We need a ball-shaped robot that rolls across the lab floor and paddles on our test pond, so the group can compare control methods on land and water with one machine. We'll build it for our own experiments, about five a year, and change things between runs. It should set off in any direction from a standstill without turning first, and do half a metre a second on a hard level floor. Nothing may move on the outside: weed winds round it and students pick it up by hand.

It has to fit a 450 mm cube crate and stay under 6.5 kg, because one person lifts it out of the water. It floats in still fresh water, 5 to 30 °C, and one leak through the outside mustn't reach the electronics. The risk assessment covers drives rated at 16 V and 90 W in total. I want half an hour of driving at that rating per charge. Whoever stands on the bank must be able to switch it off while it's shut. It's steered by joystick over radio. Charging is on the balance chargers we own, with XT60 and JST XH plugs, and opening the robot in the lab for that is fine.

Aim for €3,000 a robot in parts and outside work. We're a small prototype shop that prints, casts, turns and mills. The filament printers take nothing over 250 mm in any direction, and one technician puts the whole thing together, so no heavy tooling and no long fitting jobs.

The designer's answer:

**1. What pushes a sealed ball**

With nothing moving outside, the ball can only be driven by shifting its own centre of mass.

- A pendulum on a diametral axle shifts more mass, but only about that axle, so a sideways start needs a turn first.
- A wheeled cart inside needs grip on the inner wall, which would rule out a loose second barrier there.
- Three weights on rails at right angles push in every direction.

I take the rails. Each moving mass is 0.70 kg. At 104 mm from the middle it gives 0.7 × 9.81 × 0.104 = 0.71 N m. In a 5 kg ball it moves the centre of mass by 0.7 × 104 / 5 = 14.6 mm.

**2. Three rails that can't share one centre**

Six half rails would meet at the centre, but need six motors. Three full rails need three, if each passes beside the centre. Every pair of rods lies 33 mm off its own axis, each toward a different side. A weight is 44 mm wide, so its flank is 22 mm from its axis, and the next module's bushes start at 27 mm: 5.0 mm between them.

I estimate 0.5 mm of flex per g of side load and up to 1.4 mm of play, so they touch at (5 − 1.4) / 0.5 = 7 g. Fins knocking on the floor give perhaps 4.5 g at 0.8 m/s, where the controller limits the ball. Both figures need a test.

Free rail is 280 mm and the carriage 60 mm, which leaves 220 mm of travel. Software keeps 10 mm off each end. Polyurethane buffers must take a weight that falls the whole rail: 0.7 × 9.81 × 0.22 = 1.5 J. I estimate that a pair stops it in 7 of its 9 mm, at some 500 N; a drop test must show that the brackets and snapped hubs hold that too.

**3. Moving 0.7 kg quickly within 90 W**

At 0.5 m/s the ball turns at 0.5 / 0.2015 = 2.5 rad/s, so a weight peaks near 0.26 m/s. A screw of 10 mm lead would spin at 26 rev/s and add a long steel shaft. A GT2 belt on a 50-tooth pulley moves 100 mm a turn and needs 2.6 rev/s.

| Each slider | Needed | Available |
|---|---|---|
| Force | 6.9 N to hold the weight upright | 15.7 N rated, 42.7 N peak |
| Speed | 0.26 m/s | 2.3 m/s at 16 V |

The motor is a 46 mm gimbal type with driver and encoder inside. Three take 3 × 1.88 × 16 = 90 W. A 6804 bearing carries the pulley's outer end, so the belt doesn't overhang the motor's bearings. The carriage runs on two 6 mm carbon rods in four dry polymer bushes.

The weight is nickel-plated brass. Steel in the same outline would be 8 % lighter, and tungsten would strain the cost aim. A stainless plate trims the moving mass to 700 g.

**4. A cage, so that no screw meets the water**

Modules screwed to the shell would pierce any second barrier. Instead they hang in a cage of 14 hubs and 48 beams, 380 mm across, and three thin bags go round all of it. Beams snap in, which suits one technician. Hubs are sintered nylon for the spring fingers. Beams are PETG, printed flat; the longest is about 245 mm, just inside the printer.

Eight sponge pads centre the cage and hold it by friction, so no key pinches the film. Shifting all three weights gives at most 0.71 × √3 = 1.2 N m, and the resting imbalance can add about 0.2 N m; I estimate that the pads hold 2.3 N m.

**5. A 403 mm shell from a 250 mm printer**

Shell moulds make no sense for five a year, and a whole half doesn't fit the printer. Each half is four glued PLA segments with a 1.2 mm skin and 8 mm fins for grip and paddling. Seven segments are two repeated designs; the eighth adds a membrane vent, which lets out the air round the bags as they swell. Their slack takes 20 K of warming; beyond that they'd push the halves apart. How warm the air in them gets has to be worked out, and less of it tied in if need be.

The halves meet in a radial O-ring joint. The 3 mm cord sits in a 2.2 mm gland, 27 % squeeze before paint. Radial squeeze doesn't depend on how hard the halves are pressed together.

Latches would need anchor points on a 1.2 mm skin, so two silicone bands hold the joint. Each is cast to its channel's length and looped four times: 16 strands at an estimated 9 N give about 145 N, against some 90 N that opens the joint.

**6. The battery as counterweight**

All three motors gather round one octant, so the capsule hangs in the opposite one with the 535 g battery outermost. No ballast is needed.

The pack holds 14.8 × 5.8 = 86 Wh. With 80 % used, at 90 W for the drives and 9 W for electronics, it lasts 69 / 99 h = 42 minutes. The board above it carries fuses, motor switch, watchdog and computer. A radio key fob works the main switch through the closed shell.

Motors are fixed to the cage, so no cable bends in use. One power and CAN cable runs from motor to motor, tied through slots in the beams.

**Making**

- Shell segments: PLA, filament printed, epoxy-painted inside and on the gland.
- Beams: PETG, filament printed.
- Hubs, brackets, covers, tension blocks, carriages, capsule: PA12, powder printed without supports.
- Bands: cast silicone, Shore A 10.
- Weights: milled brass. Trim plates: laser-cut stainless.
- Pulleys and bearing stubs: turned and milled 6061.
- Pads: cut sponge. Carrier board: FR4.
- Bought: motors, belts, bearings, idlers, bushes, rods, buffers, O-ring, vent, bags, battery, computer, radio switch, plugs, screws and inserts.

**Assembly and service**

1. Glue each half round a gauge disc, which sets its size and roundness. Fit vent and O-ring.
2. Build each module. Glue the rods at the motor end only; the idler end stays dry and pulls off for service.
3. Thread the belt, clamp it under the weight and tension it. Screw a primary hub to each end of the module.
4. Build the capsule, strap it shut and screw it to a secondary hub.
5. Tie the modules together with long beams, plug in the motors, then add the secondary hubs with their short beams, and the cross beams.
6. Tie the bags, lower the cage in, close the shell, loop the bands and tape their crossings.
7. To charge, switch the robot off, open shell and bags, and set the cage on its stand with the capsule on top, holding it only by the hubs at the rails' ends. See that every weight is down, strap the cage to the stand, and reach the plugs through the cage.

**Check against the brief**

- 450 mm crate: met, 403 mm over the fins.
- 6.5 kg: expected. I estimate 5 kg; solid prints could bring 5.75 kg before paint, cables and the extra fins, which leaves 0.75 kg for all three. To be weighed.
- Nothing moving outside: met.
- Any direction from standstill: missed as a direct start. The ball rests on three fins, with tipping edges an estimated 12, 18 and 27 mm from the plumb line. Three weights shift the centre of mass by 25 mm at most, so over the far edge, and perhaps the middle one, it must rock first. To be tested. Extra fins, and narrower band channels with thicker bands, must bring every tipping edge within reach of one level rail alone, and a start over each must be tried. Toward an idler that reach at the 6.5 kg limit is 0.7 × 104 / 6.5 = 11.2 mm, less the 2.3 mm by which the centre of mass rests toward the motor: 8.9 mm, while the 20 mm channels put their edges at 10 mm.
- 0.5 m/s: the sliders have the speed and force; rolling is to be tested.
- Floating: met, with the skin about 107 mm deep at 5.75 kg. Paddling, and the pack's heat in water of 30 °C, are to be tested.
- Leaks: O-ring outside, three bags inside; to be tested. With both halves at their tolerance and the plastic crept, I expect only 8 % squeeze; if the joint weeps at that, the gland needs thicker walls.
- 16 V and 90 W: met as ratings. A full pack gives 16.8 V, and short peaks draw more power: 15.6 × 16.8 = 262 W. Whether the risk assessment covers both is a question for you, still open; if not, the drivers need a lower current limit and the pack a lower charge voltage.
- Half an hour: the charge lasts 42 minutes by calculation, but the heat isn't shown. 99 W for 30 minutes puts 178 kJ into a sealed ball, and the computer shuts down when the pack reaches 55 °C. The pack's temperature has to be worked out before release; if it's too high, the ball must shed the motors' heat better, and the capsule its own.
- Switching off from the bank: provided; range over water is to be tested.
- Joystick over radio: provided through the computer's radio; to be tested.
- Changes between runs: provided, programs over Wi-Fi and parts with the ball open.
- Chargers: met, the plugs fit and the stand holds the bare cage. The price is that each charge opens the seal.
- Printer limit: met, 245 mm.
- No heavy tooling: met; it takes gauges, band moulds and a printed charging stand. Fitting time for one technician is to be tested.
- €3,000: not costed; prices for parts and outside work must be gathered before release. Printed parts, brass, three motors and repeated pieces serve it.

Other trade-offs: there are no brakes, so the weights sink onto their buffers when power is cut. One could crush a finger that reaches for the plugs, so for charging a stand holds the bare cage still with all three rails sloping and each weight already down on its buffers. It is a printed PETG ring, 180 mm wide inside and 40 mm high, on a 240 mm foot screwed to the bench. Six slots, 7 mm wide and 8 mm deep, take the six beams round a secondary hub. Every rail then slopes at 35°, and 0.7 × 9.81 × sin 35° = 3.9 N draws each weight down; one that sticks is pushed down with a stick. With the capsule on top, the weights come to rest over 150 mm below the plugs. Held by the slots alone, a 4.2 kg cage would tip at 4.2 × 9.81 × 78 / 286 = 11 N of sideways pull on a plug, so three hook-and-loop straps tie its short beams to eyes in the ring's wall. With the sliders centred, the centre of mass lies about 4 mm toward the motors; the controller must offset them.

The closer fins and the narrower channels with their bands are not in the model that follows. Still to be worked out are the fins' layout round the 21 mm vent seat, their mass, and a rim joint that fits under a narrower channel. They hold up release. The stand is workshop gear, like the gauges and moulds, and no hand reaches for the plugs unless the cage is strapped to it. Until it stands there, a weight can fall as the cage is lifted and turned, and could crush a finger curled round a beam. So it is held only by the hubs at the rails' ends: their undersides lie 177 mm from the middle and no weight passes 144 mm, which leaves 33 mm for the fingers.

design.py (build123d, millimetres) builds the pieces and their assembly, and ends with product, the parts list, where each made piece names the folder of its shop programs. Its other words: bodies: what moves as one, the first standing still; joins: how the copies of a body hold; joints: a tree, each at 0 in the pose drawn; flexible: thin and springy; stops: copies that meet at the end of a range; couples: gears, screws, belts and cables; rocks: how it rocks; cables: drawn only; order: each copy with the way it comes from, and how far; show: about six seconds of the product at work; bends: pressed aside as the other moves; in_place: wound, tied or threaded where it sits; yearly: how many are made in a year; spec: the ratings, loads, sizes and flows of such a product; drives: what moves each axis; balances: it walks, flies, swims or balances. Part 1 of 2:

FILE: design.py
"""Spherical amphibious rolling robot: three belt sliders shift weights inside a snap-fit cage and a finned, sealed shell."""
from functools import cache
from itertools import combinations
from math import acos, atan2, cos, degrees, dist, hypot, pi, radians, sin, sqrt, tan, tau

from build123d import *


# Shell
SKIN_R, FIN_H = 193.5, 8
FIN_R = SKIN_R + FIN_H
FIN_ROOT, FIN_CREST, FIN_BLEND = 2.4, 1.2, 0.8
CHANNEL_W = 20
SKIN_T = 1.2  # two beads
PAINT_T = 0.05  # epoxy paint on the inside and the gland
ROOM_R = SKIN_R - SKIN_T
COLLAR_R = 196  # cylindrical floor of the equator channel
RIM_SEAM, RIM_LAP, RIM_TOP = 8.5, 14, 11  # the joint's distance from the equator, its overlap, and where the rim runs into the skin
RIM_BORE_R, RIM_PLAY = 194.2, 0.6  # a skirt of three beads; 0.5 of play as painted, for 0.25 of print error on each half
SKIRT_LEAD, SPIGOT_LEAD = (1, 3), (0.6, 1.2)  # deep and long; the skirt's mouth clears the O-ring's crown
# The O-ring, 380 x 3 in Shore A 40, is stretched 1 %. Of the 30 % by which the painted gland squeezes it, 18 % are left once the walls have given, and 8 % with both halves 0.25 off
# and the plastic crept. At 18 % it fills 78 % of the gland and presses with 0.5 N a mm, so that it takes 90 N or more to slide, and has 7 of straight bore to the skirt's lead-in.
SEAL_CORD, SEAL_GROOVE_R, SEAL_GROOVE_W, SEAL_FLANK, SEAL_Z = 3, 192, 3.8, 1.1, 1.5  # the groove's floor, its mean width, the lean of one flank, and its middle above the equator
LAND_R = 190.7  # laps and spigot: nothing of the shell stands further in, which leaves 0.65 as painted for the bags' folds and the print error
LAP_W, LAP_ROOT, LAP_FOOT, LAP_EDGE, GLUE_LINE = 6, 3, 11.5, 0.3, 0.5  # glued lap under each meridian seam, bevelled to spare the bags
RIM_GLUE, SKIRT_TONGUE_T, SPIGOT_TONGUE_T, SPIGOT_LAP_Z = 0.15, 0.85, 1.2, (3.5, 9.5)  # half laps that align the quarters of the gland and carry its hoop load
# At four times its length a turn is 9 x 0.75 and, in Shore A 10, pulls 9 N. Two abreast and two deep, the turns fill the cast section,
# and the sixteen strands across the equator shut the joint with 145 N, against 40 N from the cage's pads and 50 N that hang on it.
BAND_W, BAND_T, BAND_GRIP, BAND_RAMP = 18, 1.5, 0.3, 6  # it climbs the collar's step over a short ramp
PATCH_L, PATCH_LIP, PATCH_T = 46, 2.5, 0.2
VENT_LONGITUDE, VENT_LATITUDE = 24, 52  # in a field beside the lower pole
VENT_D, VENT_T = 19, 0.3
VENT_SEAT_R, VENT_SEAT_D, VENT_HOLE_D, VENT_PCD = 193.1, 21, 3, 9  # its flat seat, and the seven holes behind it
VENT_BED = 0.15  # the seat is printed this much lower, for a bed of epoxy that fills its layer lines and is sanded flat under the vent's adhesive ring
VENT_BOSS_D, VENT_BOSS_FOOT_D, VENT_CHANNEL = 22, 30, (2, 0.8)  # channels lead in from the boss's side, so that no film can shut the holes

# Cage
CAGE_R = 190
BEAM_W, BEAM_H, BEAM_PLAY = 6, 10, 0.2
BEAM_LEAD, BEAM_LEAD_ARC = 0.8, 13  # chamfers that lead each end into its fork
HALVING_R, BELLY_H, BELLY_R = 181.5, 12, 80  # a long beam dips under the cross beam that is let into it
LONG_ARC = 90
SHORT_ARC = degrees(acos(1 / sqrt(3)))  # from a body axis to a body diagonal
CROSS_ARC = 180 - 2 * SHORT_ARC
HUB_Z = 177  # from the ball's centre to a hub's underside
PRIMARY_R, PRIMARY_ARM, PRIMARY_WAYS = 36, 20, 8
SECONDARY_R, SECONDARY_ARM, SECONDARY_WAYS = 31, 17, 6
SLOT_W, SLOT_END = BEAM_W + 2 * BEAM_PLAY, 16
FINGER_T, FINGER_GAP, FINGER_TIP_GAP = 1.6, 1.2, 2  # snap fingers line each slot, with room to swing clear of the beam
BARB_AT, BARB_L, BARB_Z, BARB_H, BARB_OUT = 28.5, 4, 4, 3, 0.9
LEDGE_L, LEDGE_W, LEDGE_H = 4, 4.4, 5  # seat under a beam's tip
BOSS_D, BOSS_H, BOSS_PLAY = 24, 8, 0.3  # each bracket and the capsule plug into a hub
CROSS_KEY_W, CROSS_KEY_H, CROSS_KEY_FROM = 2.6, 2, 5.5
HUB_FLAT_Z = sqrt(CAGE_R**2 - (BOSS_D / 2) ** 2) - HUB_Z
HUB_SCREW_Z = HUB_FLAT_Z - 0.2
# The cage floats in the shell on a sponge pad on each secondary hub, in the middle of a segment. The pads stand 1 too high; the cage's play and give take over half of that,
# which leaves 9 to 17 N on each. Through the bags they hold 2.3 N m or more, twice the drive's torque. A primary hub that carries a weight sinks 0.4 and lies flat on the laps.
CAGE_PAD_BORE, CAGE_PAD_T = 9, 3.2
BAGS_T, BAGS_DRAPE_D = 0.2, 60  # three films of 0.02 and their folds, and the tent that they form over each pad
NECK_D, NECK_L, NECK_TIP_D = 30, 20, 4  # their necks, twisted and tied, are tucked into a window of the cage

# Slider module: z along the rail toward the motor, x toward the rail's offset, y along the motor's axis
RAIL_OFFSET, ROD_Y, ROD_D = 30, 11, 6  # from the mounting axis to the rods' near side
RAIL_X = RAIL_OFFSET + ROD_D / 2
# Each weight passes the next module's bushes at 5. Play takes 0.6 of that, or 1.4 with the hubs' keys, and the rail's twist 0.5 for each g of side load:
# they meet at 7 to 9 g, and the fins give 4.5 g at the land speed limit.
ROD_SEAT, ROD_PLAY, GLUED_SEAT = 10, 0.2, 16  # the rods bottom dry in the idler bracket; the deeper, glued seats in the motor bracket take up the module's length
CARRIAGE_L, CARRIAGE_W = 60, 44
TRAVEL_UP, TRAVEL_DOWN, SOFT_MARGIN = 106, 114, 10
MOTOR_STOP, IDLER_STOP = TRAVEL_UP + CARRIAGE_L / 2, -TRAVEL_DOWN - CARRIAGE_L / 2
ROD_L = 305
# A pair of buffers stops a weight that falls the whole rail (1.5 J) in about 7 mm, at some 500 N; they stand within the software's margin
BUMPER_D, BUMPER_L, BUMPER_SINK, BUMPER_BULGE = 12, 12, 3, 1
BUSH_D, BUSH_L, BUSH_Z, BUSH_FLOAT = 12, 19, 18.8, 0.3  # dry polymer bush 6 x 12 x 19
CARRIAGE_X = RAIL_X - BUSH_D / 2 + 0.5
WEIGHT_X, WEIGHT_T, WEIGHT_EDGE, WEIGHT_CORNER = RAIL_X + 1, 31, 0.5, 2  # the weight comes down round the bushes, which keeps its mass near the rods
ROD_WAY_D, ROD_COLLAR_D, ROD_CHANNEL_D = 7, 9.6, 10  # the carriage is closed round each rod, in a channel of the weight
CRADLE_FROM = BUSH_Z - (BUSH_L + 0.3) / 2  # where each bush's cradle begins
CRADLE_PASSES = (ROD_Y, -ROD_Y + BUSH_FLOAT / 2, -ROD_Y - BUSH_FLOAT / 2)
TRIM_T = 2.5
CLAMP_SCREWS, TRIM_SCREWS = (36.4, 8), (35, 51)  # pitches across and along the rail
WEIGHT_HOLE_DEPTH, WEIGHT_THREAD_DEPTH = 11, 8

MOTOR_Z, MOTOR_D, MOTOR_L, ROTOR_L, MOTOR_BORE = 145, 46, 33.5, 13.5, 8
MOTOR_PCD, ROTOR_PCD, MOTOR_THREAD = 25, 20, 6  # four M3 at each end of the motor
ROTOR_Y = -5
MOTOR_Y = ROTOR_Y - MOTOR_L
PORT_X, PORT_Y, PORT_FACE = 7.5, MOTOR_Y + 8, 18.5  # two power and CAN sockets face the ball's centre
MOTOR_RATED, MOTOR_PEAK, MOTOR_SPEED = 0.25, 0.68, 145.4

BELT_PITCH, BELT_W, PULLEY_TEETH = 2, 6, 50  # GT2
BELT_ROOT, BELT_BACK, BELT_TOOTH_H, BELT_TOOTH_R = 0.254, 0.376, 0.75, 0.555  # GT2 section about its pitch line
PITCH_R = PULLEY_TEETH * BELT_PITCH / tau
PULLEY_D = 2 * (PITCH_R - BELT_ROOT)
GROOVE_D, GROOVE_PCD, MOUTH_D, MOUTH_PCD = 1.2, 31, 1.5, 31.7  # GT2 groove, 0.76 deep and 1.45 at its mouth, as two arcs
TEETH_L, CUP_D, CUP_L = 8.5, 36, 8.5
SPIGOT_D, SPIGOT_L = MOTOR_BORE - 0.04, 2
PULLEY_GRIP, RECESS_D = 5.5, 26.5  # room for the screw heads under the bearing
BEARING_BORE, BEARING_D, BEARING_W = 20, 32, 7  # 6804
SEAT_D, JOURNAL_D = BEARING_D - 0.01, BEARING_BORE - 0.01  # K7 and retaining compound for the ring that turns under the belt's pull, h6 for the one that stands
BEARING_FLOAT, STUB_FLOAT = 0.5, 0.5  # the motor locates the pulley: the bearing slides along the stub, and the stub finds its centre before it is screwed tight
RELIEF_D, RELIEF_L = 29, 0.5  # the shoulder meets the outer ring only
BEARING_Y = ROTOR_Y + TEETH_L + CUP_L - BEARING_W
STUB_D, STUB_T, STUB_PCD, STUB_BORE, STUB_SHOULDER_D, STUB_SHOULDER_L = 34, 5, 26, 16, 22, 1
STUB_Y = BEARING_Y + BEARING_W + BEARING_FLOAT + STUB_SHOULDER_L + STUB_T
TURN_EDGE = 0.4

IDLER_D, IDLER_W, IDLER_FLANGE_D, IDLER_FLANGE_T, IDLER_SLEEVE_D, IDLER_GAP = 10, 8.5, 11.5, 1, 5, 9.5  # two F623 bearings and three shims
TOOTH_SIDE_R, BACK_SIDE_R = IDLER_D / 2 + BELT_TOOTH_H + BELT_ROOT, IDLER_D / 2 + BELT_BACK
TOP_IDLER, FAR_IDLER = (36, 165), (36, -161)
BACK_IDLER = (FAR_IDLER[0] - TOOTH_SIDE_R - BACK_SIDE_R, 158)
BELT_X, RETURN_X = FAR_IDLER[0] + TOOTH_SIDE_R, FAR_IDLER[0] - TOOTH_SIDE_R
BELT_WAY, BELT_PINCH = 7.2, 0.05  # belt clamp
CLAMP_GROOVE_W, CLAMP_GROOVE_DEPTH = 7.5, round(BELT_X + BELT_BACK - BELT_PINCH - WEIGHT_X, 1)

DOME_R, MOTOR_ROOM_R = 178.5, MOTOR_D / 2 + 0.6
CHEEK_Y, COVER_T, PLATE_T, AXLE_HEAD_Y = 17, 5, 6.5, -13
BRACKET_X, BRACKET_LOW_X, BRACKET_TOP, BRACKET_BACK_Y = 42, 29, 172, -CHEEK_Y
CORE_WALL, CORE_HUB_R = 2.5, 16.5  # behind the rail, the bracket is cored from the motor's side to lighten the heavy end
COVER_R, PEG_D, PEG_L, PEGS = 20, 3, 2.5, [(36, 146), (2, 172.5)]
FOOT_HALF, FOOT_X, FOOT_Z, FOOT_END = CHEEK_Y, 51.5, -167, -174
WINDOW_X, WINDOW_Z = (31, 48.5), (-156, -170)
BLOCK_H, BLOCK_W, BLOCK_PLAY, TENSION_X = 8, FOOT_HALF - IDLER_GAP / 2, 0.2, 42
BLOCK_FLANGE_T, BLOCK_FLANGE_OUT = 3, 3  # the axle screw draws these flanges onto the bracket and locks the tension
TENSION_Y = (IDLER_GAP + BLOCK_W) / 2

# Capsule: z from its hub's underside toward the ball's centre. The battery lies outermost, as the counterweight to the motors and the rails' offset
CAPSULE_L, CAPSULE_W, CAPSULE_H, CAPSULE_CORNER = 114, 88, 76, 4
CAPSULE_FOOT, CAPSULE_SLOPE_H = (48, 36), 14
CAPSULE_WALL, PANEL_SINK, PANEL_FRAME = 2.8, 1.2, 4
TRAY_Z, TRAY_T, TRAY_PROUD, TRAY_LIP, TRAY_PLAY = 46, 3, 1.5, 3, 0.2
TRAY_LIP_T, TRAY_LIP_SPANS = 1.6, (18, 74)  # lengths of the lips at the ends and along the sides
STRAP_W, STRAP_T, LUG_BAR, LUG_Z = 20, 1.5, 4, 22
BATTERY, BATTERY_PLAY, PAD, PAD_CORNER = (103, 76, 30), 1, (90, 50, 3), 5  # the tray squeezes the pad by 33 %
BATTERY_Z, BED_RIBS, BED_RIB_T, FENCE_H, FENCE_PITCH = CAPSULE_SLOPE_H, (24, 4), 2, 10, 40  # the battery lies on ribs (pitch and number) between fences
WRAP_T, WRAP_W, WRAP_Z = 1.5, 6, BATTERY_Z + 3  # foam tape round the battery, squeezed by 33 %
AIR_SLOT, AIR_SLOT_PITCHES, LID_SLOT_Z = (12, 3), (90, 8), 19
LEAD_Z, LEAD_WAY_H = TRAY_Z - 10, 10  # the battery's leads leave through notches in the base's rim
BOARD_L, BOARD_W, BOARD_T, BOARD_LIFT, BOARD_CORNER, BOARD_SCREWS = 104, 80, 1.6, 4, 3, (92, 68)
LID_Z = TRAY_Z + TRAY_T
BOARD_Z = LID_Z + BOARD_LIFT
BOARD_TOP = BOARD_Z + BOARD_T
COMPUTER, COMPUTER_AT, COMPUTER_SCREWS, STANDOFF_H = (65, 30, 1.4), (0, 22), (58, 23), 11  # Raspberry Pi Zero outline
HEADER, HEADER_AT = (50.8, 5.08, 8.5), (COMPUTER_AT[0], COMPUTER_AT[1] + COMPUTER_SCREWS[1] / 2)  # 2 x 20 at 2.54
XT60, XT30, SOCKET_L, PLUG_L, PLUG_NOSE, PLUG_GRIP = (15.6, 8.2), (13.6, 5.6), 14, 12, 6, 0.04  # XT60 and XT30 (2+2) bodies
BATTERY_SOCKET_X, MOTOR_SOCKET_X, SOCKET_Y = -22, 22, -CAPSULE_W / 2 + CAPSULE_WALL + 0.4
PINS_Y, XT60_PINS, XT30_PINS, XT60_DRILL, XT30_DRILL = SOCKET_Y + SOCKET_L + 2.5, (-3.6, 3.6), (-4, 1), 2.7, 1.9  # power pins, behind the sockets' bodies
XT60_TABS, XT30_TABS, TAB_DRILL = [(-6.75, -6), (6.75, -6)], [(-7, -10), (7, -10)], 1.9  # the sockets' soldered anchor tabs, from the row of pins
XH5, XH2, XH_L, XH_PITCH, XH_DRILL = (14.9, 6.1), (7.4, 6.1), 7, 2.5, 1  # JST XH bodies for the balance and thermistor leads
BALANCE_SOCKET_Y, THERMISTOR_SOCKET_Y, SOCKET_X = -20, 18, -CAPSULE_L / 2 + CAPSULE_WALL + 0.4
SWITCH, SWITCH_AT, SWITCH_PITCH = (18, 9, 10), (-3, -14.5), 5.08  # radio switch module with three pins
CABLE_D, TIE_W, TIE_T = 5, 3.6, 1
TIE_SLOT, TIE_BAR, CROSS_TIES, SHORT_TIES = (4.4, 2), 2.2, (13, 21), (6,)  # the ties go through the beams, so that nothing stands proud of the cage; degrees from a beam's middle

# Screws
M3_CLEAR, M3_CORE, M3_SINK, M4_CLEAR, M4_SINK, M25_CLEAR = 3.4, 2.5, 6.72, 4.5, 8.96, 2.7
HEAD_BORE, INSERT_L, INSERT_WALL, PRINT_LEAD, PRINT_PLAY = 6, 6, 0.5, 0.5, 0.3
INSERT_GRIP = 0.04  # on the radius, under the knurl
BOSS_INSERT_HOLE, BOSS_INSERT_L = 5.6, 8.1  # standard M4 heat-set insert, 6.3 over its knurl

UP = (Align.CENTER, Align.CENTER, Align.MIN)
DOWN = (Align.CENTER, Align.CENTER, Align.MAX)


def polar(r, angle):
    return r * cos(radians(angle)), r * sin(radians(angle))


def corners(pitches):
    return [(i * pitches[0] / 2, j * pitches[1] / 2) for i in (1, -1) for j in (1, -1)]


def bolt_circle(pcd):
    return [polar(pcd / 2, 45 + 90 * k) for k in range(4)]


def across(y):
    """The plane of a module's side outline (x, z) at y; it faces -y."""
    return Plane.XZ.offset(-y)


def lead_in(plane, d, size=PRINT_LEAD):
    """The cone that chamfers the mouth of a hole; the plane's normal points into the hole."""
    return Solid.make_cone(d / 2 + size, d / 2, size, plane)


# ---------------------------------------------------------------- shell

@cache
def fins():
    """An octant's three channel walls and the three fins that cross in its middle."""
    tip, edge = FIN_R + 1, CHANNEL_W / 2
    thick = lambda r: FIN_CREST + (FIN_ROOT - FIN_CREST) * (FIN_R - r) / FIN_H
    sides = (Plane.XZ, Plane.YX, Plane.ZY)

    def flank(skin, y, sense):
        """From the crest down into the skin, with the blend at the root; y gives the flank's place at a radius."""
        sunk = skin - SKIN_T / 2
        return [(tip, sense * y(tip)), (skin + FIN_BLEND, sense * y(skin + FIN_BLEND)), (sunk, sense * (y(skin) + FIN_BLEND + SKIN_T / 2))]

    with BuildPart() as ribs:
        for side in sides:
            wall = flank(sqrt(SKIN_R**2 - (edge + FIN_ROOT + FIN_BLEND) ** 2), lambda r: edge + thick(r), 1)
            with BuildSketch(side):
                Polygon((wall[-1][0], edge - 1), (tip, edge - 1), *wall, align=None)
            revolve(axis=Axis((0, 0, 0), side.y_dir), revolution_arc=90)
            diagonal = Plane((0, 0, 0), x_dir=side.y_dir, z_dir=side.x_dir - side.z_dir)
            with BuildSketch(diagonal):
                Polygon(*flank(SKIN_R, lambda r: thick(r) / 2, -1)[::-1], *flank(SKIN_R, lambda r: thick(r) / 2, 1), align=None)
            revolve(axis=Axis((0, 0, 0), -diagonal.y_dir), revolution_arc=90)
        with Locations((edge, edge, edge)):
            Box(tip, tip, tip, align=Align.MIN, mode=Mode.INTERSECT)
        Sphere(FIN_R, rotation=(0, 0, 180), mode=Mode.INTERSECT)
    return ribs.part


def segment(rim):
    """An eighth of the shell with its pole on +z. rim: the section of the equator joint, from the collar round to the inside."""
    edge = CHANNEL_W / 2
    on_skin, in_skin = (sqrt(SKIN_R**2 - edge**2), edge), (sqrt(ROOM_R**2 - RIM_TOP**2), RIM_TOP)
    with BuildPart() as shell:
        with BuildSketch(Plane.XZ):
            with BuildLine():
                RadiusArc((0, SKIN_R), on_skin, SKIN_R)
                Polyline(on_skin, (COLLAR_R, edge), *rim, in_skin)
                RadiusArc(in_skin, (0, ROOM_R), -ROOM_R)
                Line((0, ROOM_R), (0, SKIN_R))
            make_face()
        revolve(axis=Axis.Z, revolution_arc=90)
        add(fins())
        # lap that reaches under the next segment
        start, end = degrees(LAP_FOOT / LAND_R), 90 - degrees((LAP_W + 1) / LAND_R)
        on, back = lambda r, y: (sqrt(r**2 - y**2), y), ROOM_R - GLUE_LINE
        with BuildSketch(Plane.XY.rotated((0, -start, 0))):
            with BuildLine():
                RadiusArc(on(LAND_R, LAP_ROOT), on(LAND_R, 2 * LAP_EDGE - LAP_W), LAND_R)
                Polyline(on(LAND_R, 2 * LAP_EDGE - LAP_W), on(LAND_R + LAP_EDGE, -LAP_W), on(back, -LAP_W))
                RadiusArc(on(back, -LAP_W), (back, 0), -back)
                Polyline((back, 0), (ROOM_R + SKIN_T / 2, 0), (ROOM_R + SKIN_T / 2, 2 * LAP_ROOT + 1), on(LAND_R, LAP_ROOT))
            make_face()
        revolve(axis=Axis((0, 0, 0), (0, -1, 0)), revolution_arc=end - start)
    return shell.part


def rim_arc(r0, r1, z0, z1, start, end):
    """A length of ring in the rim, from start to end in mm round the equator."""
    with BuildPart(mode=Mode.PRIVATE) as arc:
        with BuildSketch(Plane.XZ.rotated((0, 0, degrees(start / SKIN_R)))):
            Polygon((r0, z0), (r1, z0), (r1, z1), (r0, z1), align=None)
        revolve(axis=Axis.Z, revolution_arc=degrees((end - start) / SKIN_R))
    return arc.part


def make_upper_segment():
    """Its skirt slides over the O-ring, and is half-lapped into the next one under the band."""
    floor, (deep, long), reach, quarter = RIM_LAP - RIM_SEAM + PRINT_PLAY, SKIRT_LEAD, BAND_W / 2, SKIN_R * pi / 2
    straight, tongue, inside = long - RIM_SEAM, COLLAR_R - SKIRT_TONGUE_T, ROOM_R - 0.2
    with BuildPart() as shell:
        add(segment([(COLLAR_R, -RIM_SEAM), (RIM_BORE_R + deep, -RIM_SEAM), (RIM_BORE_R, straight), (RIM_BORE_R, floor), (inside, floor + RIM_BORE_R - inside)]))
        add(rim_arc(tongue, COLLAR_R, straight, CHANNEL_W / 2, -reach, 0))
        add(rim_arc(tongue - RIM_GLUE, FIN_R, straight - RIM_GLUE, RIM_TOP, quarter - reach - RIM_GLUE, quarter + 1), mode=Mode.SUBTRACT)
    return shell.part


def make_lower_segment():
    """Its spigot carries the O-ring's groove, and is half-lapped into the next one. The groove's inner flank, on which the water presses the ring, is square;
    the other leans by 35 degrees, so that it prints without support."""
    r, tip, half, (deep, long), quarter = RIM_BORE_R - RIM_PLAY, RIM_SEAM - RIM_LAP, SEAL_GROOVE_W / 2, SPIGOT_LEAD, SKIN_R * pi / 2
    groove = [(r, half - SEAL_Z + SEAL_FLANK / 2), (SEAL_GROOVE_R, half - SEAL_Z - SEAL_FLANK / 2), (SEAL_GROOVE_R, -half - SEAL_Z), (r, -half - SEAL_Z)]
    (low, high), tongue = SPIGOT_LAP_Z, LAND_R + SPIGOT_TONGUE_T
    with BuildPart() as shell:
        add(segment([(COLLAR_R, RIM_SEAM), (r, RIM_SEAM), *groove, (r, tip + long), (r - deep, tip), (LAND_R + deep, tip), (LAND_R, tip + long), (LAND_R, high)]))
        add(rim_arc(LAND_R, tongue, low, high, -LAP_W, 0))
        add(rim_arc(CAGE_R, tongue + RIM_GLUE, low - RIM_GLUE, RIM_TOP, quarter - LAP_W - RIM_GLUE, quarter + 1), mode=Mode.SUBTRACT)
    return shell.part


def vent_plane(r):
    """Square to the vent's axis, r from the ball's centre."""
    ring, z = polar(r, VENT_LATITUDE)
    at = (*polar(ring, VENT_LONGITUDE), z)
    return Plane(at, z_dir=at)


def make_vent_segment():
    """A lower segment with the seat for the vent, which breathes as the shell warms up, and passes the litre that the seal's stroke moves in a minute or two."""
    with BuildPart() as shell:
        add(make_lower_segment())
        with Locations(vent_plane(LAND_R)):
            Cone(VENT_BOSS_D / 2, VENT_BOSS_FOOT_D / 2, ROOM_R - LAND_R, align=UP)
            with PolarLocations(0, 3, angular_range=180):
                Box(VENT_BOSS_FOOT_D - 2, VENT_CHANNEL[0], 2 * VENT_CHANNEL[1], mode=Mode.SUBTRACT)
        with Locations(vent_plane(VENT_SEAT_R - VENT_BED)):
            Cylinder(VENT_SEAT_D / 2, FIN_H, align=UP, mode=Mode.SUBTRACT)
            with Locations((0, 0), *[polar(VENT_PCD / 2, 60 * k) for k in range(6)]):
                Hole(VENT_HOLE_D / 2, FIN_H)
    return shell.part


def make_vent():
    with BuildPart() as vent:
        Cylinder(VENT_D / 2, VENT_T, align=UP)
    return vent.part


def tangent_angle(point, r, way):
    """Where a taut line from a point meets a circle about the origin."""
    return degrees(atan2(point[1], point[0]) + way * acos(r / hypot(*point)))


def band_outline(lift, crosses):
    """A band's outline, lift above its bed: up the step and over the collar at the equator, and over the other band at the poles if it crosses."""
    mitre, lift = lift * tan(atan2(COLLAR_R - SKIN_R, BAND_RAMP) / 2), lift - BAND_GRIP
    r, step, hump = SKIN_R + lift, (COLLAR_R + lift, CHANNEL_W / 2 + mitre), (BAND_W / 2, SKIN_R + BAND_T + lift)
    foot = step[1] + BAND_RAMP
    low, high = (sqrt(r**2 - foot**2), foot), polar(r, tangent_angle(hump, r, -1) if crosses else 90)
    with BuildSketch(mode=Mode.PRIVATE) as outline:
        with BuildLine():
            Polyline((step[0], 0), step, low)
            RadiusArc(low, high, -r)
            if crosses:
                Polyline(high, hump, (0, hump[1]))
            mirror(about=Plane.YZ)
            mirror(about=Plane.XZ)
        make_face()
    return outline.sketch


def band(crosses):
    with BuildPart() as ring:
        extrude(band_outline(BAND_T, crosses) - band_outline(0, crosses), BAND_W / 2, dir=(0, 0, 1), both=True)
    return ring.part


def make_inner_band():
    return band(crosses=False)


def make_outer_band():
    return band(crosses=True)


def make_pole_patch():
    """Two strips of clear tape over the crossing of the bands, their edges turned up and stuck to the channel walls; the origin is the ball's centre."""
    with BuildPart() as patch:
        for inset, mode in ((0, Mode.ADD), (PATCH_T, Mode.SUBTRACT)):
            with BuildSketch(Plane.XZ, Plane.YZ):
                add(band_outline(BAND_T + PATCH_LIP + inset, True) - band_outline(BAND_T + inset, True))
                Rectangle(PATCH_L, FIN_R, align=(Align.CENTER, Align.MIN), mode=Mode.INTERSECT)
            extrude(amount=CHANNEL_W / 2 - inset, both=True, mode=mode)
    return patch.part


# ---------------------------------------------------------------- cage

def hub(radius, arm, ways):
    """A star of forks; two barbed fingers in each fork snap into a beam's window."""
    back = SLOT_W / 2 + FINGER_T
    with BuildSketch(mode=Mode.PRIVATE) as gaps:
        Polygon((SLOT_END, back), (radius, back), (radius, back + FINGER_TIP_GAP), (SLOT_END, back + FINGER_GAP), align=None)
        mirror(about=Plane.XZ)
    with BuildPart() as star:
        with BuildSketch():
            with PolarLocations(radius / 2, ways):
                Rectangle(radius, arm)
            with PolarLocations(SLOT_END, ways):
                Rectangle(radius, SLOT_W, align=(Align.MIN, Align.CENTER), mode=Mode.SUBTRACT)
            with PolarLocations(0, ways):
                add(gaps.sketch, mode=Mode.SUBTRACT)
        extrude(amount=HUB_FLAT_Z)
        with Locations((0, 0, -HUB_Z)):
            Sphere(CAGE_R, rotation=(90, 0, 0), mode=Mode.INTERSECT)
        with PolarLocations(SLOT_END, ways):
            Box(LEDGE_L, LEDGE_W, LEDGE_H, align=(Align.MIN, Align.CENTER, Align.MIN))
        wall = SLOT_W / 2
        with BuildSketch(Plane.YZ.offset(BARB_AT), mode=Mode.PRIVATE) as barbs:
            Polygon((wall - BARB_OUT, BARB_Z), (wall, BARB_Z), (wall, BARB_Z + BARB_H), (wall - BARB_OUT, BARB_Z + 0.8), align=None)
            mirror(about=Plane.YZ)
        pair = extrude(barbs.sketch, BARB_L / 2, both=True, mode=Mode.PRIVATE)
        with PolarLocations(0, ways):
            add(pair)
        # socket for a boss, with its cross key
        Cylinder((BOSS_D + BOSS_PLAY) / 2, BOSS_H, align=UP, mode=Mode.SUBTRACT)
        add(lead_in(Plane.XY, BOSS_D + BOSS_PLAY), mode=Mode.SUBTRACT)
        with Locations((0, 0, BOSS_H)), PolarLocations(CROSS_KEY_FROM + BOSS_PLAY, 4):
            Box(BOSS_D / 2 - CROSS_KEY_FROM + 1, CROSS_KEY_W, CROSS_KEY_H, align=(Align.MIN, Align.CENTER, Align.MAX))
        with Locations((0, 0, HUB_SCREW_Z)):
            CounterSinkHole(M4_CLEAR / 2, M4_SINK / 2, counter_sink_angle=90)
    return star.part


def make_primary_hub():
    return hub(PRIMARY_R, PRIMARY_ARM, PRIMARY_WAYS)


def make_secondary_hub():
    return hub(SECONDARY_R, SECONDARY_ARM, SECONDARY_WAYS)


def make_cage_pad():
    with BuildPart() as pad:
        Cylinder(BOSS_D / 2, CAGE_PAD_T, align=UP)
        Hole(CAGE_PAD_BORE / 2)
    return pad.part


def draped(lift):
    """The room inside a film that lies lift above the cage and its squeezed pads."""
    foot, top = sqrt(CAGE_R**2 - (BAGS_DRAPE_D / 2) ** 2), sqrt((ROOM_R - PAINT_T) ** 2 - (BOSS_D / 2) ** 2) - BAGS_T
    with BuildPart(mode=Mode.PRIVATE) as room:
        Sphere(CAGE_R + lift)
        with Locations(*[Plane(d * (foot + lift), z_dir=d) for d in DIAGONALS]):
            Cone(BAGS_DRAPE_D / 2 - 1, BOSS_D / 2, top - foot, align=UP)
        with Locations(Plane(NECK * (CAGE_R + 1 - NECK_L), z_dir=NECK)):
            Cone(NECK_TIP_D / 2 - lift, NECK_D / 2 - lift, NECK_L, align=UP, mode=Mode.SUBTRACT)
    return room.part


def make_bags():
    """Three bags, one in another, are pressed down onto the cage and tied slack: they can swell by two litres, or 20 K, and drive the air round them through the vent."""
    with BuildPart() as bags:
        add(draped(BAGS_T + PAINT_T))
        add(draped(PAINT_T), mode=Mode.SUBTRACT)
        with Locations(Plane(NECK * (CAGE_R + 1 - NECK_L), z_dir=NECK)):
            Cylinder(NECK_TIP_D, 1, mode=Mode.SUBTRACT)
    return bags.part


def beam(arc, notch=0, ties=()):
    """A flat arc about the origin, its middle on +y, for two hubs that stand arc degrees apart. Where two beams cross, notch is 1 for the outer edge and -1 for the inner."""
    with BuildPart() as bar:
        with BuildSketch():
            Circle(CAGE_R)
            Circle(CAGE_R - BEAM_H, mode=Mode.SUBTRACT)
            Polygon((0, 0), polar(2 * CAGE_R, 90), polar(2 * CAGE_R, 90 + arc / 2), align=None, mode=Mode.INTERSECT)
            with Locations(Rot(0, 0, arc / 2) * Pos(0, HUB_Z)):
                Rectangle(2 * (SLOT_END + BEAM_PLAY), 4 * BEAM_H, mode=Mode.SUBTRACT)
                Rectangle(2 * (SLOT_END + LEDGE_L + 2 * BEAM_PLAY), 2 * LEDGE_H, mode=Mode.SUBTRACT)
                with Locations((BARB_AT, BARB_Z + BARB_H / 2)):
                    Rectangle(BARB_L + 2 * BEAM_PLAY, BARB_H + 2 * BEAM_PLAY, mode=Mode.SUBTRACT)
            for turn in ties:
                with Locations(Rot(0, 0, turn) * Pos(0, CAGE_R - BEAM_H + TIE_BAR + TIE_SLOT[1] / 2)):
                    Rectangle(*TIE_SLOT, mode=Mode.SUBTRACT)
            mirror(about=Plane.YZ)
            if notch > 0:
                with Locations((0, CAGE_R - BEAM_H - BELLY_H + BELLY_R)):
                    belly = Circle(BELLY_R, mode=Mode.PRIVATE)
                add(belly & Circle(HALVING_R, mode=Mode.PRIVATE))
            if notch:
                with Locations((0, HALVING_R + notch * BEAM_H / 2)):
                    Rectangle(SLOT_W, BEAM_H + BEAM_PLAY, mode=Mode.SUBTRACT)
        extrude(amount=BEAM_W / 2, both=True)
        inner, side = CAGE_R - BEAM_H, BEAM_W / 2
        for middle, sense in corners((arc - BEAM_LEAD_ARC, 2)):
            with BuildSketch(Plane.XZ.rotated((0, 0, 90 + middle - BEAM_LEAD_ARC / 2))):
                Polygon((inner - 1, sense * (side - BEAM_LEAD - 1)), (inner + BEAM_LEAD + 1, sense * (side + 1)), (inner - 1, sense * (side + 1)), align=None)
            revolve(axis=Axis.Z, revolution_arc=BEAM_LEAD_ARC, mode=Mode.SUBTRACT)
    return bar.part


def make_long_beam():
    return beam(LONG_ARC, notch=1)


def make_cross_beam():
    return beam(CROSS_ARC, notch=-1, ties=CROSS_TIES)


def make_short_beam():
    return beam(SHORT_ARC, ties=SHORT_TIES)


@cache
def hub_boss():
    """The keyed boss that plugs into a hub, standing on z = 0."""
    with BuildPart(mode=Mode.PRIVATE) as boss:
        Cylinder(BOSS_D / 2, BOSS_H, align=UP)
        chamfer(boss.edges().sort_by(Axis.Z)[-1], PRINT_LEAD)
        with Locations((0, 0, BOSS_H)):
            with PolarLocations(CROSS_KEY_FROM, 4):
                Box(BOSS_D / 2, CROSS_KEY_W + BOSS_PLAY, CROSS_KEY_H + BOSS_PLAY, align=(Align.MIN, Align.CENTER, Align.MAX), mode=Mode.SUBTRACT)
    return boss.part


def insert_hole(place):
    """For the insert in the boss that stands at place."""
    return place * Pos(0, 0, BOSS_H) * Solid.make_cylinder(BOSS_INSERT_HOLE / 2, BOSS_INSERT_L + 1, Plane.YX)


# ---------------------------------------------------------------- slider module

def rod_seats(face_z, way, depth, play):
    """Two blind seats for the rods, each behind a rebate in which its buffer stands and bulges."""
    r, cuts = BUMPER_D / 2 + BUMPER_BULGE, []
    for y in (ROD_Y, -ROD_Y):
        mouth = Plane((RAIL_X, y, face_z + way * BUMPER_SINK), z_dir=(0, 0, way))
        cuts += [Solid.make_box(3 * r, 2 * r, 2 * BUMPER_SINK, Plane((RAIL_X - 2 * r, y - r, face_z - BUMPER_SINK))),
                 Solid.make_cylinder((ROD_D + play) / 2, depth - BUMPER_SINK, mouth), lead_in(mouth, ROD_D + play)]
    return cuts


def make_motor_bracket():
    plate_y, spine = MOTOR_Y - PLATE_T, BRACKET_LOW_X - CORE_WALL
    with BuildPart(mode=Mode.PRIVATE) as core:
        with BuildSketch(across(BRACKET_BACK_Y - CORE_WALL)):
            Polygon((CORE_WALL - BOSS_D / 2, MOTOR_STOP + CORE_WALL), (spine, MOTOR_STOP + CORE_WALL), (spine, HUB_Z), (CORE_WALL - BOSS_D / 2, HUB_Z), align=None)
            with Locations((0, MOTOR_Z)):
                Circle(MOTOR_D / 2 - CORE_WALL)
                Circle(CORE_HUB_R, mode=Mode.SUBTRACT)
        extrude(amount=BRACKET_BACK_Y - plate_y - 2 * CORE_WALL)
        Sphere(DOME_R - CORE_WALL, rotation=(90, 0, 0), mode=Mode.INTERSECT)
    with BuildPart() as bracket:
        # spine and roof, wrapped round the motor
        with BuildSketch(across(CHEEK_Y)):
            Polygon((0, MOTOR_STOP), (BRACKET_X - 5, MOTOR_STOP), (BRACKET_X, MOTOR_STOP + 5), (BRACKET_X, HUB_Z), (-BOSS_D / 2, HUB_Z), (-BOSS_D / 2 - 4, MOTOR_Z + 15), align=None)
            with Locations((0, MOTOR_Z)):
                Circle(MOTOR_ROOM_R, mode=Mode.SUBTRACT)
        extrude(amount=CHEEK_Y - MOTOR_Y)
        # rear plate
        with BuildSketch(across(MOTOR_Y)):
            with Locations((0, MOTOR_Z)):
                Circle(MOTOR_D / 2)
            Polygon(*[(x, z + MOTOR_Z) for x, z in (polar(MOTOR_D / 2, -55), polar(MOTOR_D / 2, 150))], (-BOSS_D / 2, HUB_Z), (BRACKET_LOW_X, HUB_Z), (BRACKET_LOW_X, MOTOR_STOP), align=None)
        extrude(amount=PLATE_T)
        with BuildSketch(across(MOTOR_Y)), Locations((0, MOTOR_Z)):
            Circle((MOTOR_BORE - PRINT_PLAY) / 2)
        extrude(amount=-SPIGOT_L)
        # the spine steps down beside the motor, the roof follows the cage
        with BuildSketch(Plane.XY.offset(MOTOR_STOP)):
            Polygon((BRACKET_X, BRACKET_BACK_Y), (BRACKET_LOW_X + 3, BRACKET_BACK_Y), (BRACKET_LOW_X, BRACKET_BACK_Y - 12), (BRACKET_LOW_X, plate_y), (BRACKET_X, plate_y), align=None)
        extrude(amount=HUB_Z - MOTOR_STOP, mode=Mode.SUBTRACT)
        Sphere(DOME_R, rotation=(90, 0, 0), mode=Mode.INTERSECT)
        add(core.part, mode=Mode.SUBTRACT)
        with Locations((0, 0, HUB_Z)):
            add(hub_boss())
        add(insert_hole(Pos(0, 0, HUB_Z)), mode=Mode.SUBTRACT)
        # belt way, with a bridge between the rod seats
        with BuildSketch(across(0)):
            inner_run = RETURN_X - 1.5
            Polygon((inner_run, MOTOR_STOP), (BRACKET_X, MOTOR_STOP), (BRACKET_X, HUB_Z), (BACK_IDLER[0], HUB_Z), (BACK_IDLER[0], BRACKET_TOP - 1), (0, MOTOR_Z + MOTOR_D / 2), (0, MOTOR_STOP + 12), (inner_run, MOTOR_STOP + 12), align=None)
        extrude(amount=IDLER_GAP / 2, both=True, mode=Mode.SUBTRACT)
        add(rod_seats(MOTOR_STOP, 1, GLUED_SEAT, PRINT_PLAY), mode=Mode.SUBTRACT)
        # idler axles and motor screws
        with Locations(across(AXLE_HEAD_Y)), Locations(TOP_IDLER, BACK_IDLER):
            Hole(M3_CLEAR / 2)
            Cylinder(HEAD_BORE / 2, AXLE_HEAD_Y - plate_y, align=UP, mode=Mode.SUBTRACT)
        with Locations(across(plate_y)), Locations((0, MOTOR_Z)), Locations(*bolt_circle(MOTOR_PCD)):
            CounterBoreHole(M3_CLEAR / 2, HEAD_BORE / 2, PLATE_T / 2, PLATE_T)
        # pegs that locate the cover
        with Locations(across(CHEEK_Y)), Locations(*PEGS):
            Cylinder(PEG_D / 2, PEG_L, align=DOWN)
        chamfer(bracket.edges().group_by(Axis.Y)[-1], PRINT_LEAD)
    return bracket.part


def make_bracket_cover():
    """Carries the bearing stub; z = 0 lies on the bracket, -z is outside."""
    with BuildPart() as cover:
        with BuildSketch():
            with Locations((0, MOTOR_Z)):
                Circle(COVER_R)
            flanks = [(x, z + MOTOR_Z) for x, z in (polar(COVER_R, 150), polar(COVER_R, -58))]
            Polygon(*flanks, (MOTOR_D / 2 - 0.5, MOTOR_STOP), (BRACKET_X, MOTOR_STOP + 5), (BRACKET_X, BRACKET_TOP), (BRACKET_LOW_X, BRACKET_TOP), (4, HUB_Z - 1), (-2, HUB_Z - 1), align=None)
        extrude(amount=-COVER_T)
        with Locations((0, MOTOR_Z)):
            Cylinder(STUB_D / 2 + STUB_FLOAT, STUB_Y - CHEEK_Y, align=DOWN, mode=Mode.SUBTRACT)
        add(lead_in(Plane((0, MOTOR_Z, 0), z_dir=(0, 0, -1)), STUB_D + 2 * STUB_FLOAT), mode=Mode.SUBTRACT)
        with Locations((0, MOTOR_Z)), Locations(*bolt_circle(STUB_PCD)):
            Hole(1.5 + STUB_FLOAT)
        with Locations(TOP_IDLER, BACK_IDLER):
            Hole(M3_CLEAR / 2)
        with Locations(*PEGS):
            Hole((PEG_D + PRINT_PLAY) / 2, PEG_L + 0.5)
    return cover.part


def make_idler_bracket():
    with BuildPart() as bracket:
        with BuildSketch(across(0)):
            Polygon((FOOT_X - 3, IDLER_STOP), (23, IDLER_STOP), (13, IDLER_STOP - 7), (3, FOOT_Z), (-BOSS_D / 2, FOOT_Z), (-BOSS_D / 2, -HUB_Z), (20, -HUB_Z), (28, FOOT_END), (FOOT_X, FOOT_END), (FOOT_X, IDLER_STOP - 7), align=None)
            with Locations((sum(WINDOW_X) / 2, sum(WINDOW_Z) / 2)):
                Rectangle(WINDOW_X[1] - WINDOW_X[0], WINDOW_Z[0] - WINDOW_Z[1], mode=Mode.SUBTRACT)
        extrude(amount=FOOT_HALF, both=True)
        # the foot narrows to the boss
        with BuildSketch(Plane.XY.offset(-HUB_Z)):
            Circle(BOSS_D / 2)
            Polygon((0, -BOSS_D / 2), (BOSS_D / 2, -FOOT_HALF), (FOOT_X, -FOOT_HALF), (FOOT_X, FOOT_HALF), (BOSS_D / 2, FOOT_HALF), (0, BOSS_D / 2), align=None)
        extrude(amount=HUB_Z, mode=Mode.INTERSECT)
        with Locations(boss := Pos(0, 0, -HUB_Z) * Rot(180, 0, 0)):
            add(hub_boss())
        add(insert_hole(boss), mode=Mode.SUBTRACT)
        # belt way and lightening pocket
        with Locations((RETURN_X - 2.5, 0, IDLER_STOP)):
            Box(FOOT_X, IDLER_GAP, HUB_Z, align=(Align.MIN, Align.CENTER, Align.MAX), mode=Mode.SUBTRACT)
        with Locations((RETURN_X - 9, 0, FOOT_Z)):
            Box(FOOT_X, 2 * ROD_Y - 4, HUB_Z, align=(Align.MAX, Align.CENTER, Align.MIN), mode=Mode.SUBTRACT)
        add(rod_seats(IDLER_STOP, -1, ROD_SEAT, ROD_PLAY), mode=Mode.SUBTRACT)
        with Locations(*[(TENSION_X, y, WINDOW_Z[1]) for y in (TENSION_Y, -TENSION_Y)]):
            Cylinder(M3_CLEAR / 2, WINDOW_Z[1] - FOOT_END, align=DOWN, mode=Mode.SUBTRACT)
    return bracket.part


def make_tension_block():
    """Slides in the idler bracket's window; the idler's axle lies on y."""
    with BuildPart() as block:
        with Locations((sum(WINDOW_X) / 2 - FAR_IDLER[0], 0)):
            length = WINDOW_X[1] - WINDOW_X[0] - 2 * BLOCK_PLAY
            Box(length, BLOCK_W, BLOCK_H)
            chamfer(block.edges().filter_by(Axis.Z).group_by(Axis.Y)[0], PRINT_LEAD)
            with Locations((0, (BLOCK_W + BLOCK_FLANGE_T) / 2)):
                Box(length + 2 * BLOCK_FLANGE_OUT, BLOCK_FLANGE_T, BLOCK_H)
        with Locations(Plane.XZ):
            Hole(M3_CLEAR / 2)
        with Locations((TENSION_X - FAR_IDLER[0], 0, BLOCK_H / 2)):
            Hole(1.5 + INSERT_WALL - INSERT_GRIP)
    return block.part


def make_carriage():
    """Holds four bushes in the weight's cradles, and both belt ends on its toothed rib."""
    depth, rib_top, rods = WEIGHT_X - CARRIAGE_X, BELT_X - BELT_ROOT, [(RAIL_X, ROD_Y), (RAIL_X, -ROD_Y)]
    with BuildPart() as carriage:
        with BuildSketch(Plane.YZ.offset(CARRIAGE_X)):
            RectangleRounded(CARRIAGE_W, CARRIAGE_L, WEIGHT_CORNER)
        extrude(amount=depth)
        with BuildSketch():
            with Locations((CARRIAGE_X, 0)):
                Rectangle(rib_top - CARRIAGE_X, BELT_WAY, align=(Align.MIN, Align.CENTER))
            with Locations(*rods):
                Circle(ROD_COLLAR_D / 2)
        extrude(amount=CARRIAGE_L / 2, both=True)
        with BuildSketch():
            with Locations((RETURN_X + 1.7, 0)):
                Rectangle(depth, BELT_WAY, align=(Align.MAX, Align.CENTER))
            with Locations(*rods):
                Circle(ROD_WAY_D / 2)
        extrude(amount=CARRIAGE_L / 2, both=True, mode=Mode.SUBTRACT)
        with BuildSketch(Plane.XY.offset(BUSH_Z), Plane.XY.offset(-BUSH_Z)), Locations(*rods):
            SlotOverall(BUSH_D + BUSH_FLOAT, BUSH_D + 0.1, rotation=90)
            Rectangle(BUSH_D, BUSH_D + BUSH_FLOAT, align=(Align.MIN, Align.CENTER))
        extrude(amount=BUSH_Z - CRADLE_FROM, both=True, mode=Mode.SUBTRACT)
        with Locations(*[(WEIGHT_X, y, z) for y, z in corners((2 * (ROD_Y + BUSH_D / 2), 2 * BUSH_Z))]):
            Box(5, BUSH_D, BUSH_L - 3, mode=Mode.SUBTRACT)
        with BuildSketch(across(0)):
            for pcd, d in ((GROOVE_PCD, GROOVE_D), (MOUTH_PCD, MOUTH_D)):
                with Locations((BELT_X - PITCH_R + pcd / 2, 0)), GridLocations(0, BELT_PITCH, 1, CARRIAGE_L // BELT_PITCH - 1):
                    Circle(d / 2)
        extrude(amount=BELT_WAY / 2, both=True, mode=Mode.SUBTRACT)
        with Locations(Plane((CARRIAGE_X, 0, 0), x_dir=(0, 1, 0), z_dir=(-1, 0, 0))), Locations(*corners(CLAMP_SCREWS)):
            CounterSinkHole(M3_CLEAR / 2, M3_SINK / 2, counter_sink_angle=90)
    return carriage.part


def make_weight():
    """z = 0 lies on the carriage; the rail runs along y. The groove's floor clamps the belt."""
    rod_z = RAIL_X - WEIGHT_X
    with BuildPart() as weight:
        with BuildSketch():
            RectangleRounded(CARRIAGE_W, CARRIAGE_L, WEIGHT_CORNER)
        extrude(amount=WEIGHT_T)
        chamfer(weight.edges().group_by(Axis.Z)[0] + weight.edges().group_by(Axis.Z)[-1], WEIGHT_EDGE)
        Box(CLAMP_GROOVE_W, CARRIAGE_L, CLAMP_GROOVE_DEPTH, align=UP, mode=Mode.SUBTRACT)
        # a channel over each rod and a cradle for each bush, as a ball mill leaves them; the bushes of one rod float sideways
        with BuildSketch(Plane.XZ), Locations((ROD_Y, rod_z), (-ROD_Y, rod_z)):
            Circle(ROD_CHANNEL_D / 2)
        extrude(amount=CARRIAGE_L / 2, both=True, mode=Mode.SUBTRACT)
        for y in (CRADLE_FROM + CARRIAGE_L / 2, -CRADLE_FROM - CARRIAGE_L / 2):
            for x in CRADLE_PASSES:
                with BuildSketch(Plane.XY.offset(rod_z)), Locations((x, y)):
                    SlotCenterToCenter(CARRIAGE_L, BUSH_D, rotation=90)
                    Rectangle(BUSH_D, 2 * CARRIAGE_L, align=(Align.MIN, Align.CENTER), mode=Mode.SUBTRACT)
                revolve(axis=Axis((x, y, rod_z), (0, 1, 0)), revolution_arc=180, mode=Mode.SUBTRACT)
            with BuildSketch(Plane.YZ.offset(-ROD_Y)), Locations((y, rod_z)):
                SlotCenterToCenter(CARRIAGE_L, BUSH_D)
            extrude(amount=BUSH_FLOAT / 2, both=True, mode=Mode.SUBTRACT)
        for face, pitches in ((Plane.YX.rotated((0, 0, -90)), CLAMP_SCREWS), (Plane.XY.offset(WEIGHT_T), TRIM_SCREWS)):
            with Locations(face), Locations(*corners(pitches)):
                Cylinder(1.5, WEIGHT_THREAD_DEPTH, align=DOWN, mode=Mode.SUBTRACT)
                Cylinder(M3_CORE / 2, WEIGHT_HOLE_DEPTH, align=DOWN, mode=Mode.SUBTRACT)
    return weight.part


def make_trim_plate():
    """Brings the moving mass to 700 g."""
    with BuildPart() as plate:
        with BuildSketch():
            RectangleRounded(CARRIAGE_W, CARRIAGE_L, WEIGHT_CORNER)
            with Locations(*corners(TRIM_SCREWS)):
                Circle(M3_CLEAR / 2, mode=Mode.SUBTRACT)
        extrude(amount=TRIM_T)
    return plate.part

def make_pulley():
    """z = 0 lies on the rotor, which is one belt flange; the bearing cup is the other."""
    top, e = TEETH_L + CUP_L, TURN_EDGE
    shoulder, floor = top - BEARING_W, top - BEARING_W - RELIEF_L
    with BuildPart() as pulley:
        with BuildSketch(Plane.XZ):
            Polygon((0, -SPIGOT_L), (SPIGOT_D / 2 - e, -SPIGOT_L), (SPIGOT_D / 2, e - SPIGOT_L), (SPIGOT_D / 2, 0), (PULLEY_D / 2, 0), (PULLEY_D / 2, TEETH_L), (CUP_D / 2, TEETH_L),
                    (CUP_D / 2, top - e), (CUP_D / 2 - e, top), (SEAT_D / 2 + e, top), (SEAT_D / 2, top - e), (SEAT_D / 2, shoulder), (RELIEF_D / 2, shoulder),
                    (RELIEF_D / 2, floor), (RECESS_D / 2, floor), (RECESS_D / 2, PULLEY_GRIP), (0, PULLEY_GRIP), align=None)
        revolve(axis=Axis.Z)
        for pcd, d in ((GROOVE_PCD, GROOVE_D), (MOUTH_PCD, MOUTH_D)):
            with PolarLocations(pcd / 2, PULLEY_TEETH):
                Cylinder(d / 2, TEETH_L, align=UP, mode=Mode.SUBTRACT)
        with Locations(*bolt_circle(ROTOR_PCD)):
            Hole(M3_CLEAR / 2)
    return pulley.part


def make_bearing_stub():
    """z = 0 lies in the cover's recess."""
    shoulder, e = STUB_T + STUB_SHOULDER_L, TURN_EDGE
    top = shoulder + BEARING_W - RELIEF_L
    with BuildPart() as stub:
        with BuildSketch(Plane.XZ):
            Polygon((STUB_BORE / 2, 0), (STUB_D / 2 - e, 0), (STUB_D / 2, e), (STUB_D / 2, STUB_T), (STUB_SHOULDER_D / 2, STUB_T), (STUB_SHOULDER_D / 2, shoulder),
                    (JOURNAL_D / 2, shoulder), (JOURNAL_D / 2, top - e), (JOURNAL_D / 2 - e, top), (STUB_BORE / 2, top), align=None)
        revolve(axis=Axis.Z)
        with Locations(*bolt_circle(STUB_PCD)):
            Cylinder(1.5, STUB_T, align=UP, mode=Mode.SUBTRACT)
    return stub.part


@cache
def belt_runs():
    """The pitch line from the carriage upward: for each wheel its centre, its radius (negative where the belt's back runs on it), and the angles at which the belt arrives and leaves."""
    wheels = [(TOP_IDLER, TOOTH_SIDE_R), ((0, MOTOR_Z), PITCH_R), (BACK_IDLER, -BACK_SIDE_R), (FAR_IDLER, TOOTH_SIDE_R)]
    normals = [atan2(b[1] - a[1], b[0] - a[0]) - acos((ra - rb) / dist(a, b)) for (a, ra), (b, rb) in zip(wheels, wheels[1:] + wheels[:1])]
    wraps = [(new - old) % tau if r > 0 else -((old - new) % tau) for (_, r), old, new in zip(wheels, normals[-1:] + normals, normals)]
    return [(centre, r, leaves - wrap, leaves) for (centre, r), leaves, wrap in zip(wheels, normals, wraps)]


def on_wheel(centre, r, angle):
    return Vector(centre[0] + r * cos(angle), centre[1] + r * sin(angle))


@cache
def belt_teeth():
    """Each tooth's centre. The two ends meet in the carriage, and each is counted from there."""
    sink, teeth, here, run = BELT_ROOT + BELT_TOOTH_H - BELT_TOOTH_R, [], Vector(BELT_X, 0), []
    for centre, r, arrives, leaves in belt_runs() + [((BELT_X, 0), 0, 0, 0)]:
        there = on_wheel(centre, r, arrives)
        run.append(((there - here).length, lambda s, a=here, way=(there - here).normalized(), n=arrives: a + way * s - on_wheel((0, 0), sink, n)))
        run.append((abs(r * (leaves - arrives)), lambda s, c=centre, r=r, n=arrives: on_wheel(c, r - sink, n + s / r)))
        here = on_wheel(centre, r, leaves)
    count = round(sum(length for length, _ in run) / BELT_PITCH)
    slack, s = sum(length for length, _ in run) - count * BELT_PITCH, 0
    for k, (length, place) in enumerate(run):
        s += slack if k == 6 else 0
        while s < length - 1e-6:
            teeth.append(place(s))
            s += BELT_PITCH
        s -= length
    return teeth


def make_belt():
    """GT2 belt in the plane of its wheels; its two ends, which butt in the carriage, are drawn joined"""
    with BuildPart() as belt:
        with BuildSketch():
            for out, mode in ((BELT_BACK, Mode.ADD), (-BELT_ROOT, Mode.SUBTRACT)):
                with BuildLine():
                    arcs = [ThreePointArc(*[on_wheel(c, r + out, a) for a in (arrives, (arrives + leaves) / 2, leaves)]) for c, r, arrives, leaves in belt_runs()]
                    for a, b in zip(arcs, arcs[1:] + arcs[:1]):
                        Line(a @ 1, b @ 0)
                make_face(mode=mode)
            with Locations(*belt_teeth()):
                Circle(BELT_TOOTH_R)
        extrude(amount=BELT_W / 2, dir=(0, 0, 1), both=True)
    return belt.part


def make_motor_stator():
    """Driver housing and stator; z = 0 is its back, and the sockets face -y."""
    with BuildPart() as stator:
        Cylinder(MOTOR_D / 2, MOTOR_L - ROTOR_L - 0.5, align=UP)
        chamfer(stator.edges().sort_by(Axis.Z)[0], 0.8)
        Cylinder(MOTOR_D / 2 - 3, MOTOR_L - MOTOR_THREAD - 1, align=UP)
        Hole(MOTOR_BORE / 2)
        with Locations(*bolt_circle(MOTOR_PCD)):
            Cylinder(1.5, MOTOR_THREAD, align=UP, mode=Mode.SUBTRACT)
        with Locations(Plane.XZ.offset(PORT_FACE)), Locations((0, PORT_Y - MOTOR_Y)):
            Box(MOTOR_D, XT30[1] + 1, MOTOR_D, align=UP, mode=Mode.SUBTRACT)
            with Locations((PORT_X, 0), (-PORT_X, 0)):
                add(plug_nose(XT30), mode=Mode.SUBTRACT)
    return stator.part


def make_motor_rotor():
    """z = 0 is the face that takes the pulley."""
    with BuildPart() as rotor:
        Cylinder(MOTOR_D / 2, ROTOR_L, align=DOWN)
        chamfer(rotor.edges().sort_by(Axis.Z)[-1], 0.8)
        with Locations((0, 0, -MOTOR_THREAD - 0.5)):
            Cylinder(MOTOR_D / 2 - 2.95, ROTOR_L, align=DOWN, mode=Mode.SUBTRACT)
        CounterSinkHole(MOTOR_BORE / 2, MOTOR_BORE / 2 + 0.5, counter_sink_angle=90)
        with Locations(*bolt_circle(ROTOR_PCD)):
            Hole(1.5, MOTOR_THREAD)
    return rotor.part


def make_tube(outside, bore, length, align=UP, edge=0):
    """A bearing ring, sleeve, buffer or insert."""
    with BuildPart() as tube:
        Cylinder(outside / 2, length, align=align)
        Hole(bore / 2)
        if edge:
            chamfer(tube.edges().filter_by(GeomType.CIRCLE), edge)
    return tube.part


def make_idler_wheel():
    with BuildPart() as wheel:
        Cylinder(IDLER_D / 2, IDLER_W)
        with Locations(*[(0, 0, side * (IDLER_W - IDLER_FLANGE_T) / 2) for side in (1, -1)]):
            Cylinder(IDLER_FLANGE_D / 2, IDLER_FLANGE_T)
        Hole(IDLER_SLEEVE_D / 2 + 0.02)
    return wheel.part


def make_bush():
    with BuildPart() as bush:
        Cylinder(BUSH_D / 2, BUSH_L)
        chamfer(bush.edges().filter_by(GeomType.CIRCLE), 0.5)
        Hole(ROD_D / 2 + 0.025)
    return bush.part


def make_rod():
    with BuildPart() as rod:
        Cylinder(ROD_D / 2, ROD_L, align=UP)
        chamfer(rod.edges().filter_by(GeomType.CIRCLE), 0.5)
    return rod.part


def make_o_ring(bore, cord):
    with BuildPart() as ring:
        Torus((bore + cord) / 2, cord / 2)
    return ring.part


def make_screw(d, length, head_d, head_h, key, kind="cap"):
    """ISO 4762 cap, ISO 7380 button or ISO 10642 countersunk screw."""
    r, rim = d / 2, head_d / 2
    head, top = {"cap": ([(r, 0), (rim, 0), (rim, head_h - 0.3), (rim - 0.3, head_h)], head_h),
                 "button": ([(r, 0), (rim, 0), (rim, 0.25), (0.8 * rim, 0.6 * head_h), (0.45 * rim, head_h)], head_h),
                 "countersunk": ([(r, -head_h), (rim, 0)], 0)}[kind]
    with BuildPart() as screw:
        with BuildSketch(Plane.XZ):
            Polygon((0, -length), (r - 0.3, -length), (r, 0.3 - length), *head, (0, top), align=None)
        revolve(axis=Axis.Z)
        with BuildSketch(Plane.XY.offset(top)):
            RegularPolygon(key / 2, 6, major_radius=False)
        extrude(amount=-0.55 * head_h, mode=Mode.SUBTRACT)
    return screw.part


def make_hexagon(flats, height, bore, collar=0):
    """A nut or standoff; collar is the height of a lock nut's insert."""
    with BuildPart() as nut:
        with BuildSketch():
            RegularPolygon(flats / 2, 6, major_radius=False)
        extrude(amount=height)
        if collar:
            Cylinder(flats / 2 - 0.2, height + collar, align=UP)
        Hole(bore / 2)
    return nut.part


@cache
def plug_nose(body, grip=0):
    """The keyed end of a plug, from z = 0 down into its socket."""
    with BuildPart(mode=Mode.PRIVATE) as nose:
        Box(body[0] - 2 + grip, body[1] - 2 + grip, PLUG_NOSE, align=DOWN)
        chamfer(nose.edges().filter_by(Axis.Z).group_by(Axis.X)[-1], body[1] / 5)
    return nose.part


def make_plug(body, length=PLUG_L):
    with BuildPart() as plug:
        Box(*body, length, align=UP)
        fillet(plug.edges().filter_by(Axis.Z), 1)
        add(plug_nose(body, PLUG_GRIP))
    return plug.part


# ---------------------------------------------------------------- capsule

def panels(z0, z1):
    """The sunk fields between a tier's corner ribs, on all four sides."""
    tall, z = z1 - z0, (z0 + z1) / 2
    long_sides = [Pos(0, y, z) * Box(CAPSULE_L - 4 * PANEL_FRAME, 2 * PANEL_SINK, tall, mode=Mode.PRIVATE) for y in (CAPSULE_W / 2, -CAPSULE_W / 2)]
    return long_sides + [Pos(x, 0, z) * Box(2 * PANEL_SINK, CAPSULE_W - 4 * PANEL_FRAME, tall, mode=Mode.PRIVATE) for x in (CAPSULE_L / 2, -CAPSULE_L / 2)]


def wall_notches(z, across_side, across_end):
    """Ways through the capsule's -y side and -x end, each given as place, width and height, centred at z."""
    side = [Pos(x, -CAPSULE_W / 2, z) * Box(w, 2 * CAPSULE_WALL, h, mode=Mode.PRIVATE) for x, w, h in across_side]
    return side + [Pos(-CAPSULE_L / 2, y, z) * Box(2 * CAPSULE_WALL, w, h, mode=Mode.PRIVATE) for y, w, h in across_end]


def tub(foot, full, corner, lift):
    """The base's tapered body; lift raises its floor."""
    with BuildPart(mode=Mode.PRIVATE) as body:
        for size, z in ((foot, 1.5 * lift), (full, CAPSULE_SLOPE_H + lift / 2), (full, TRAY_Z)):
            with BuildSketch(Plane.XY.offset(z)):
                RectangleRounded(*size, corner)
        loft(ruled=True)
    return body.part
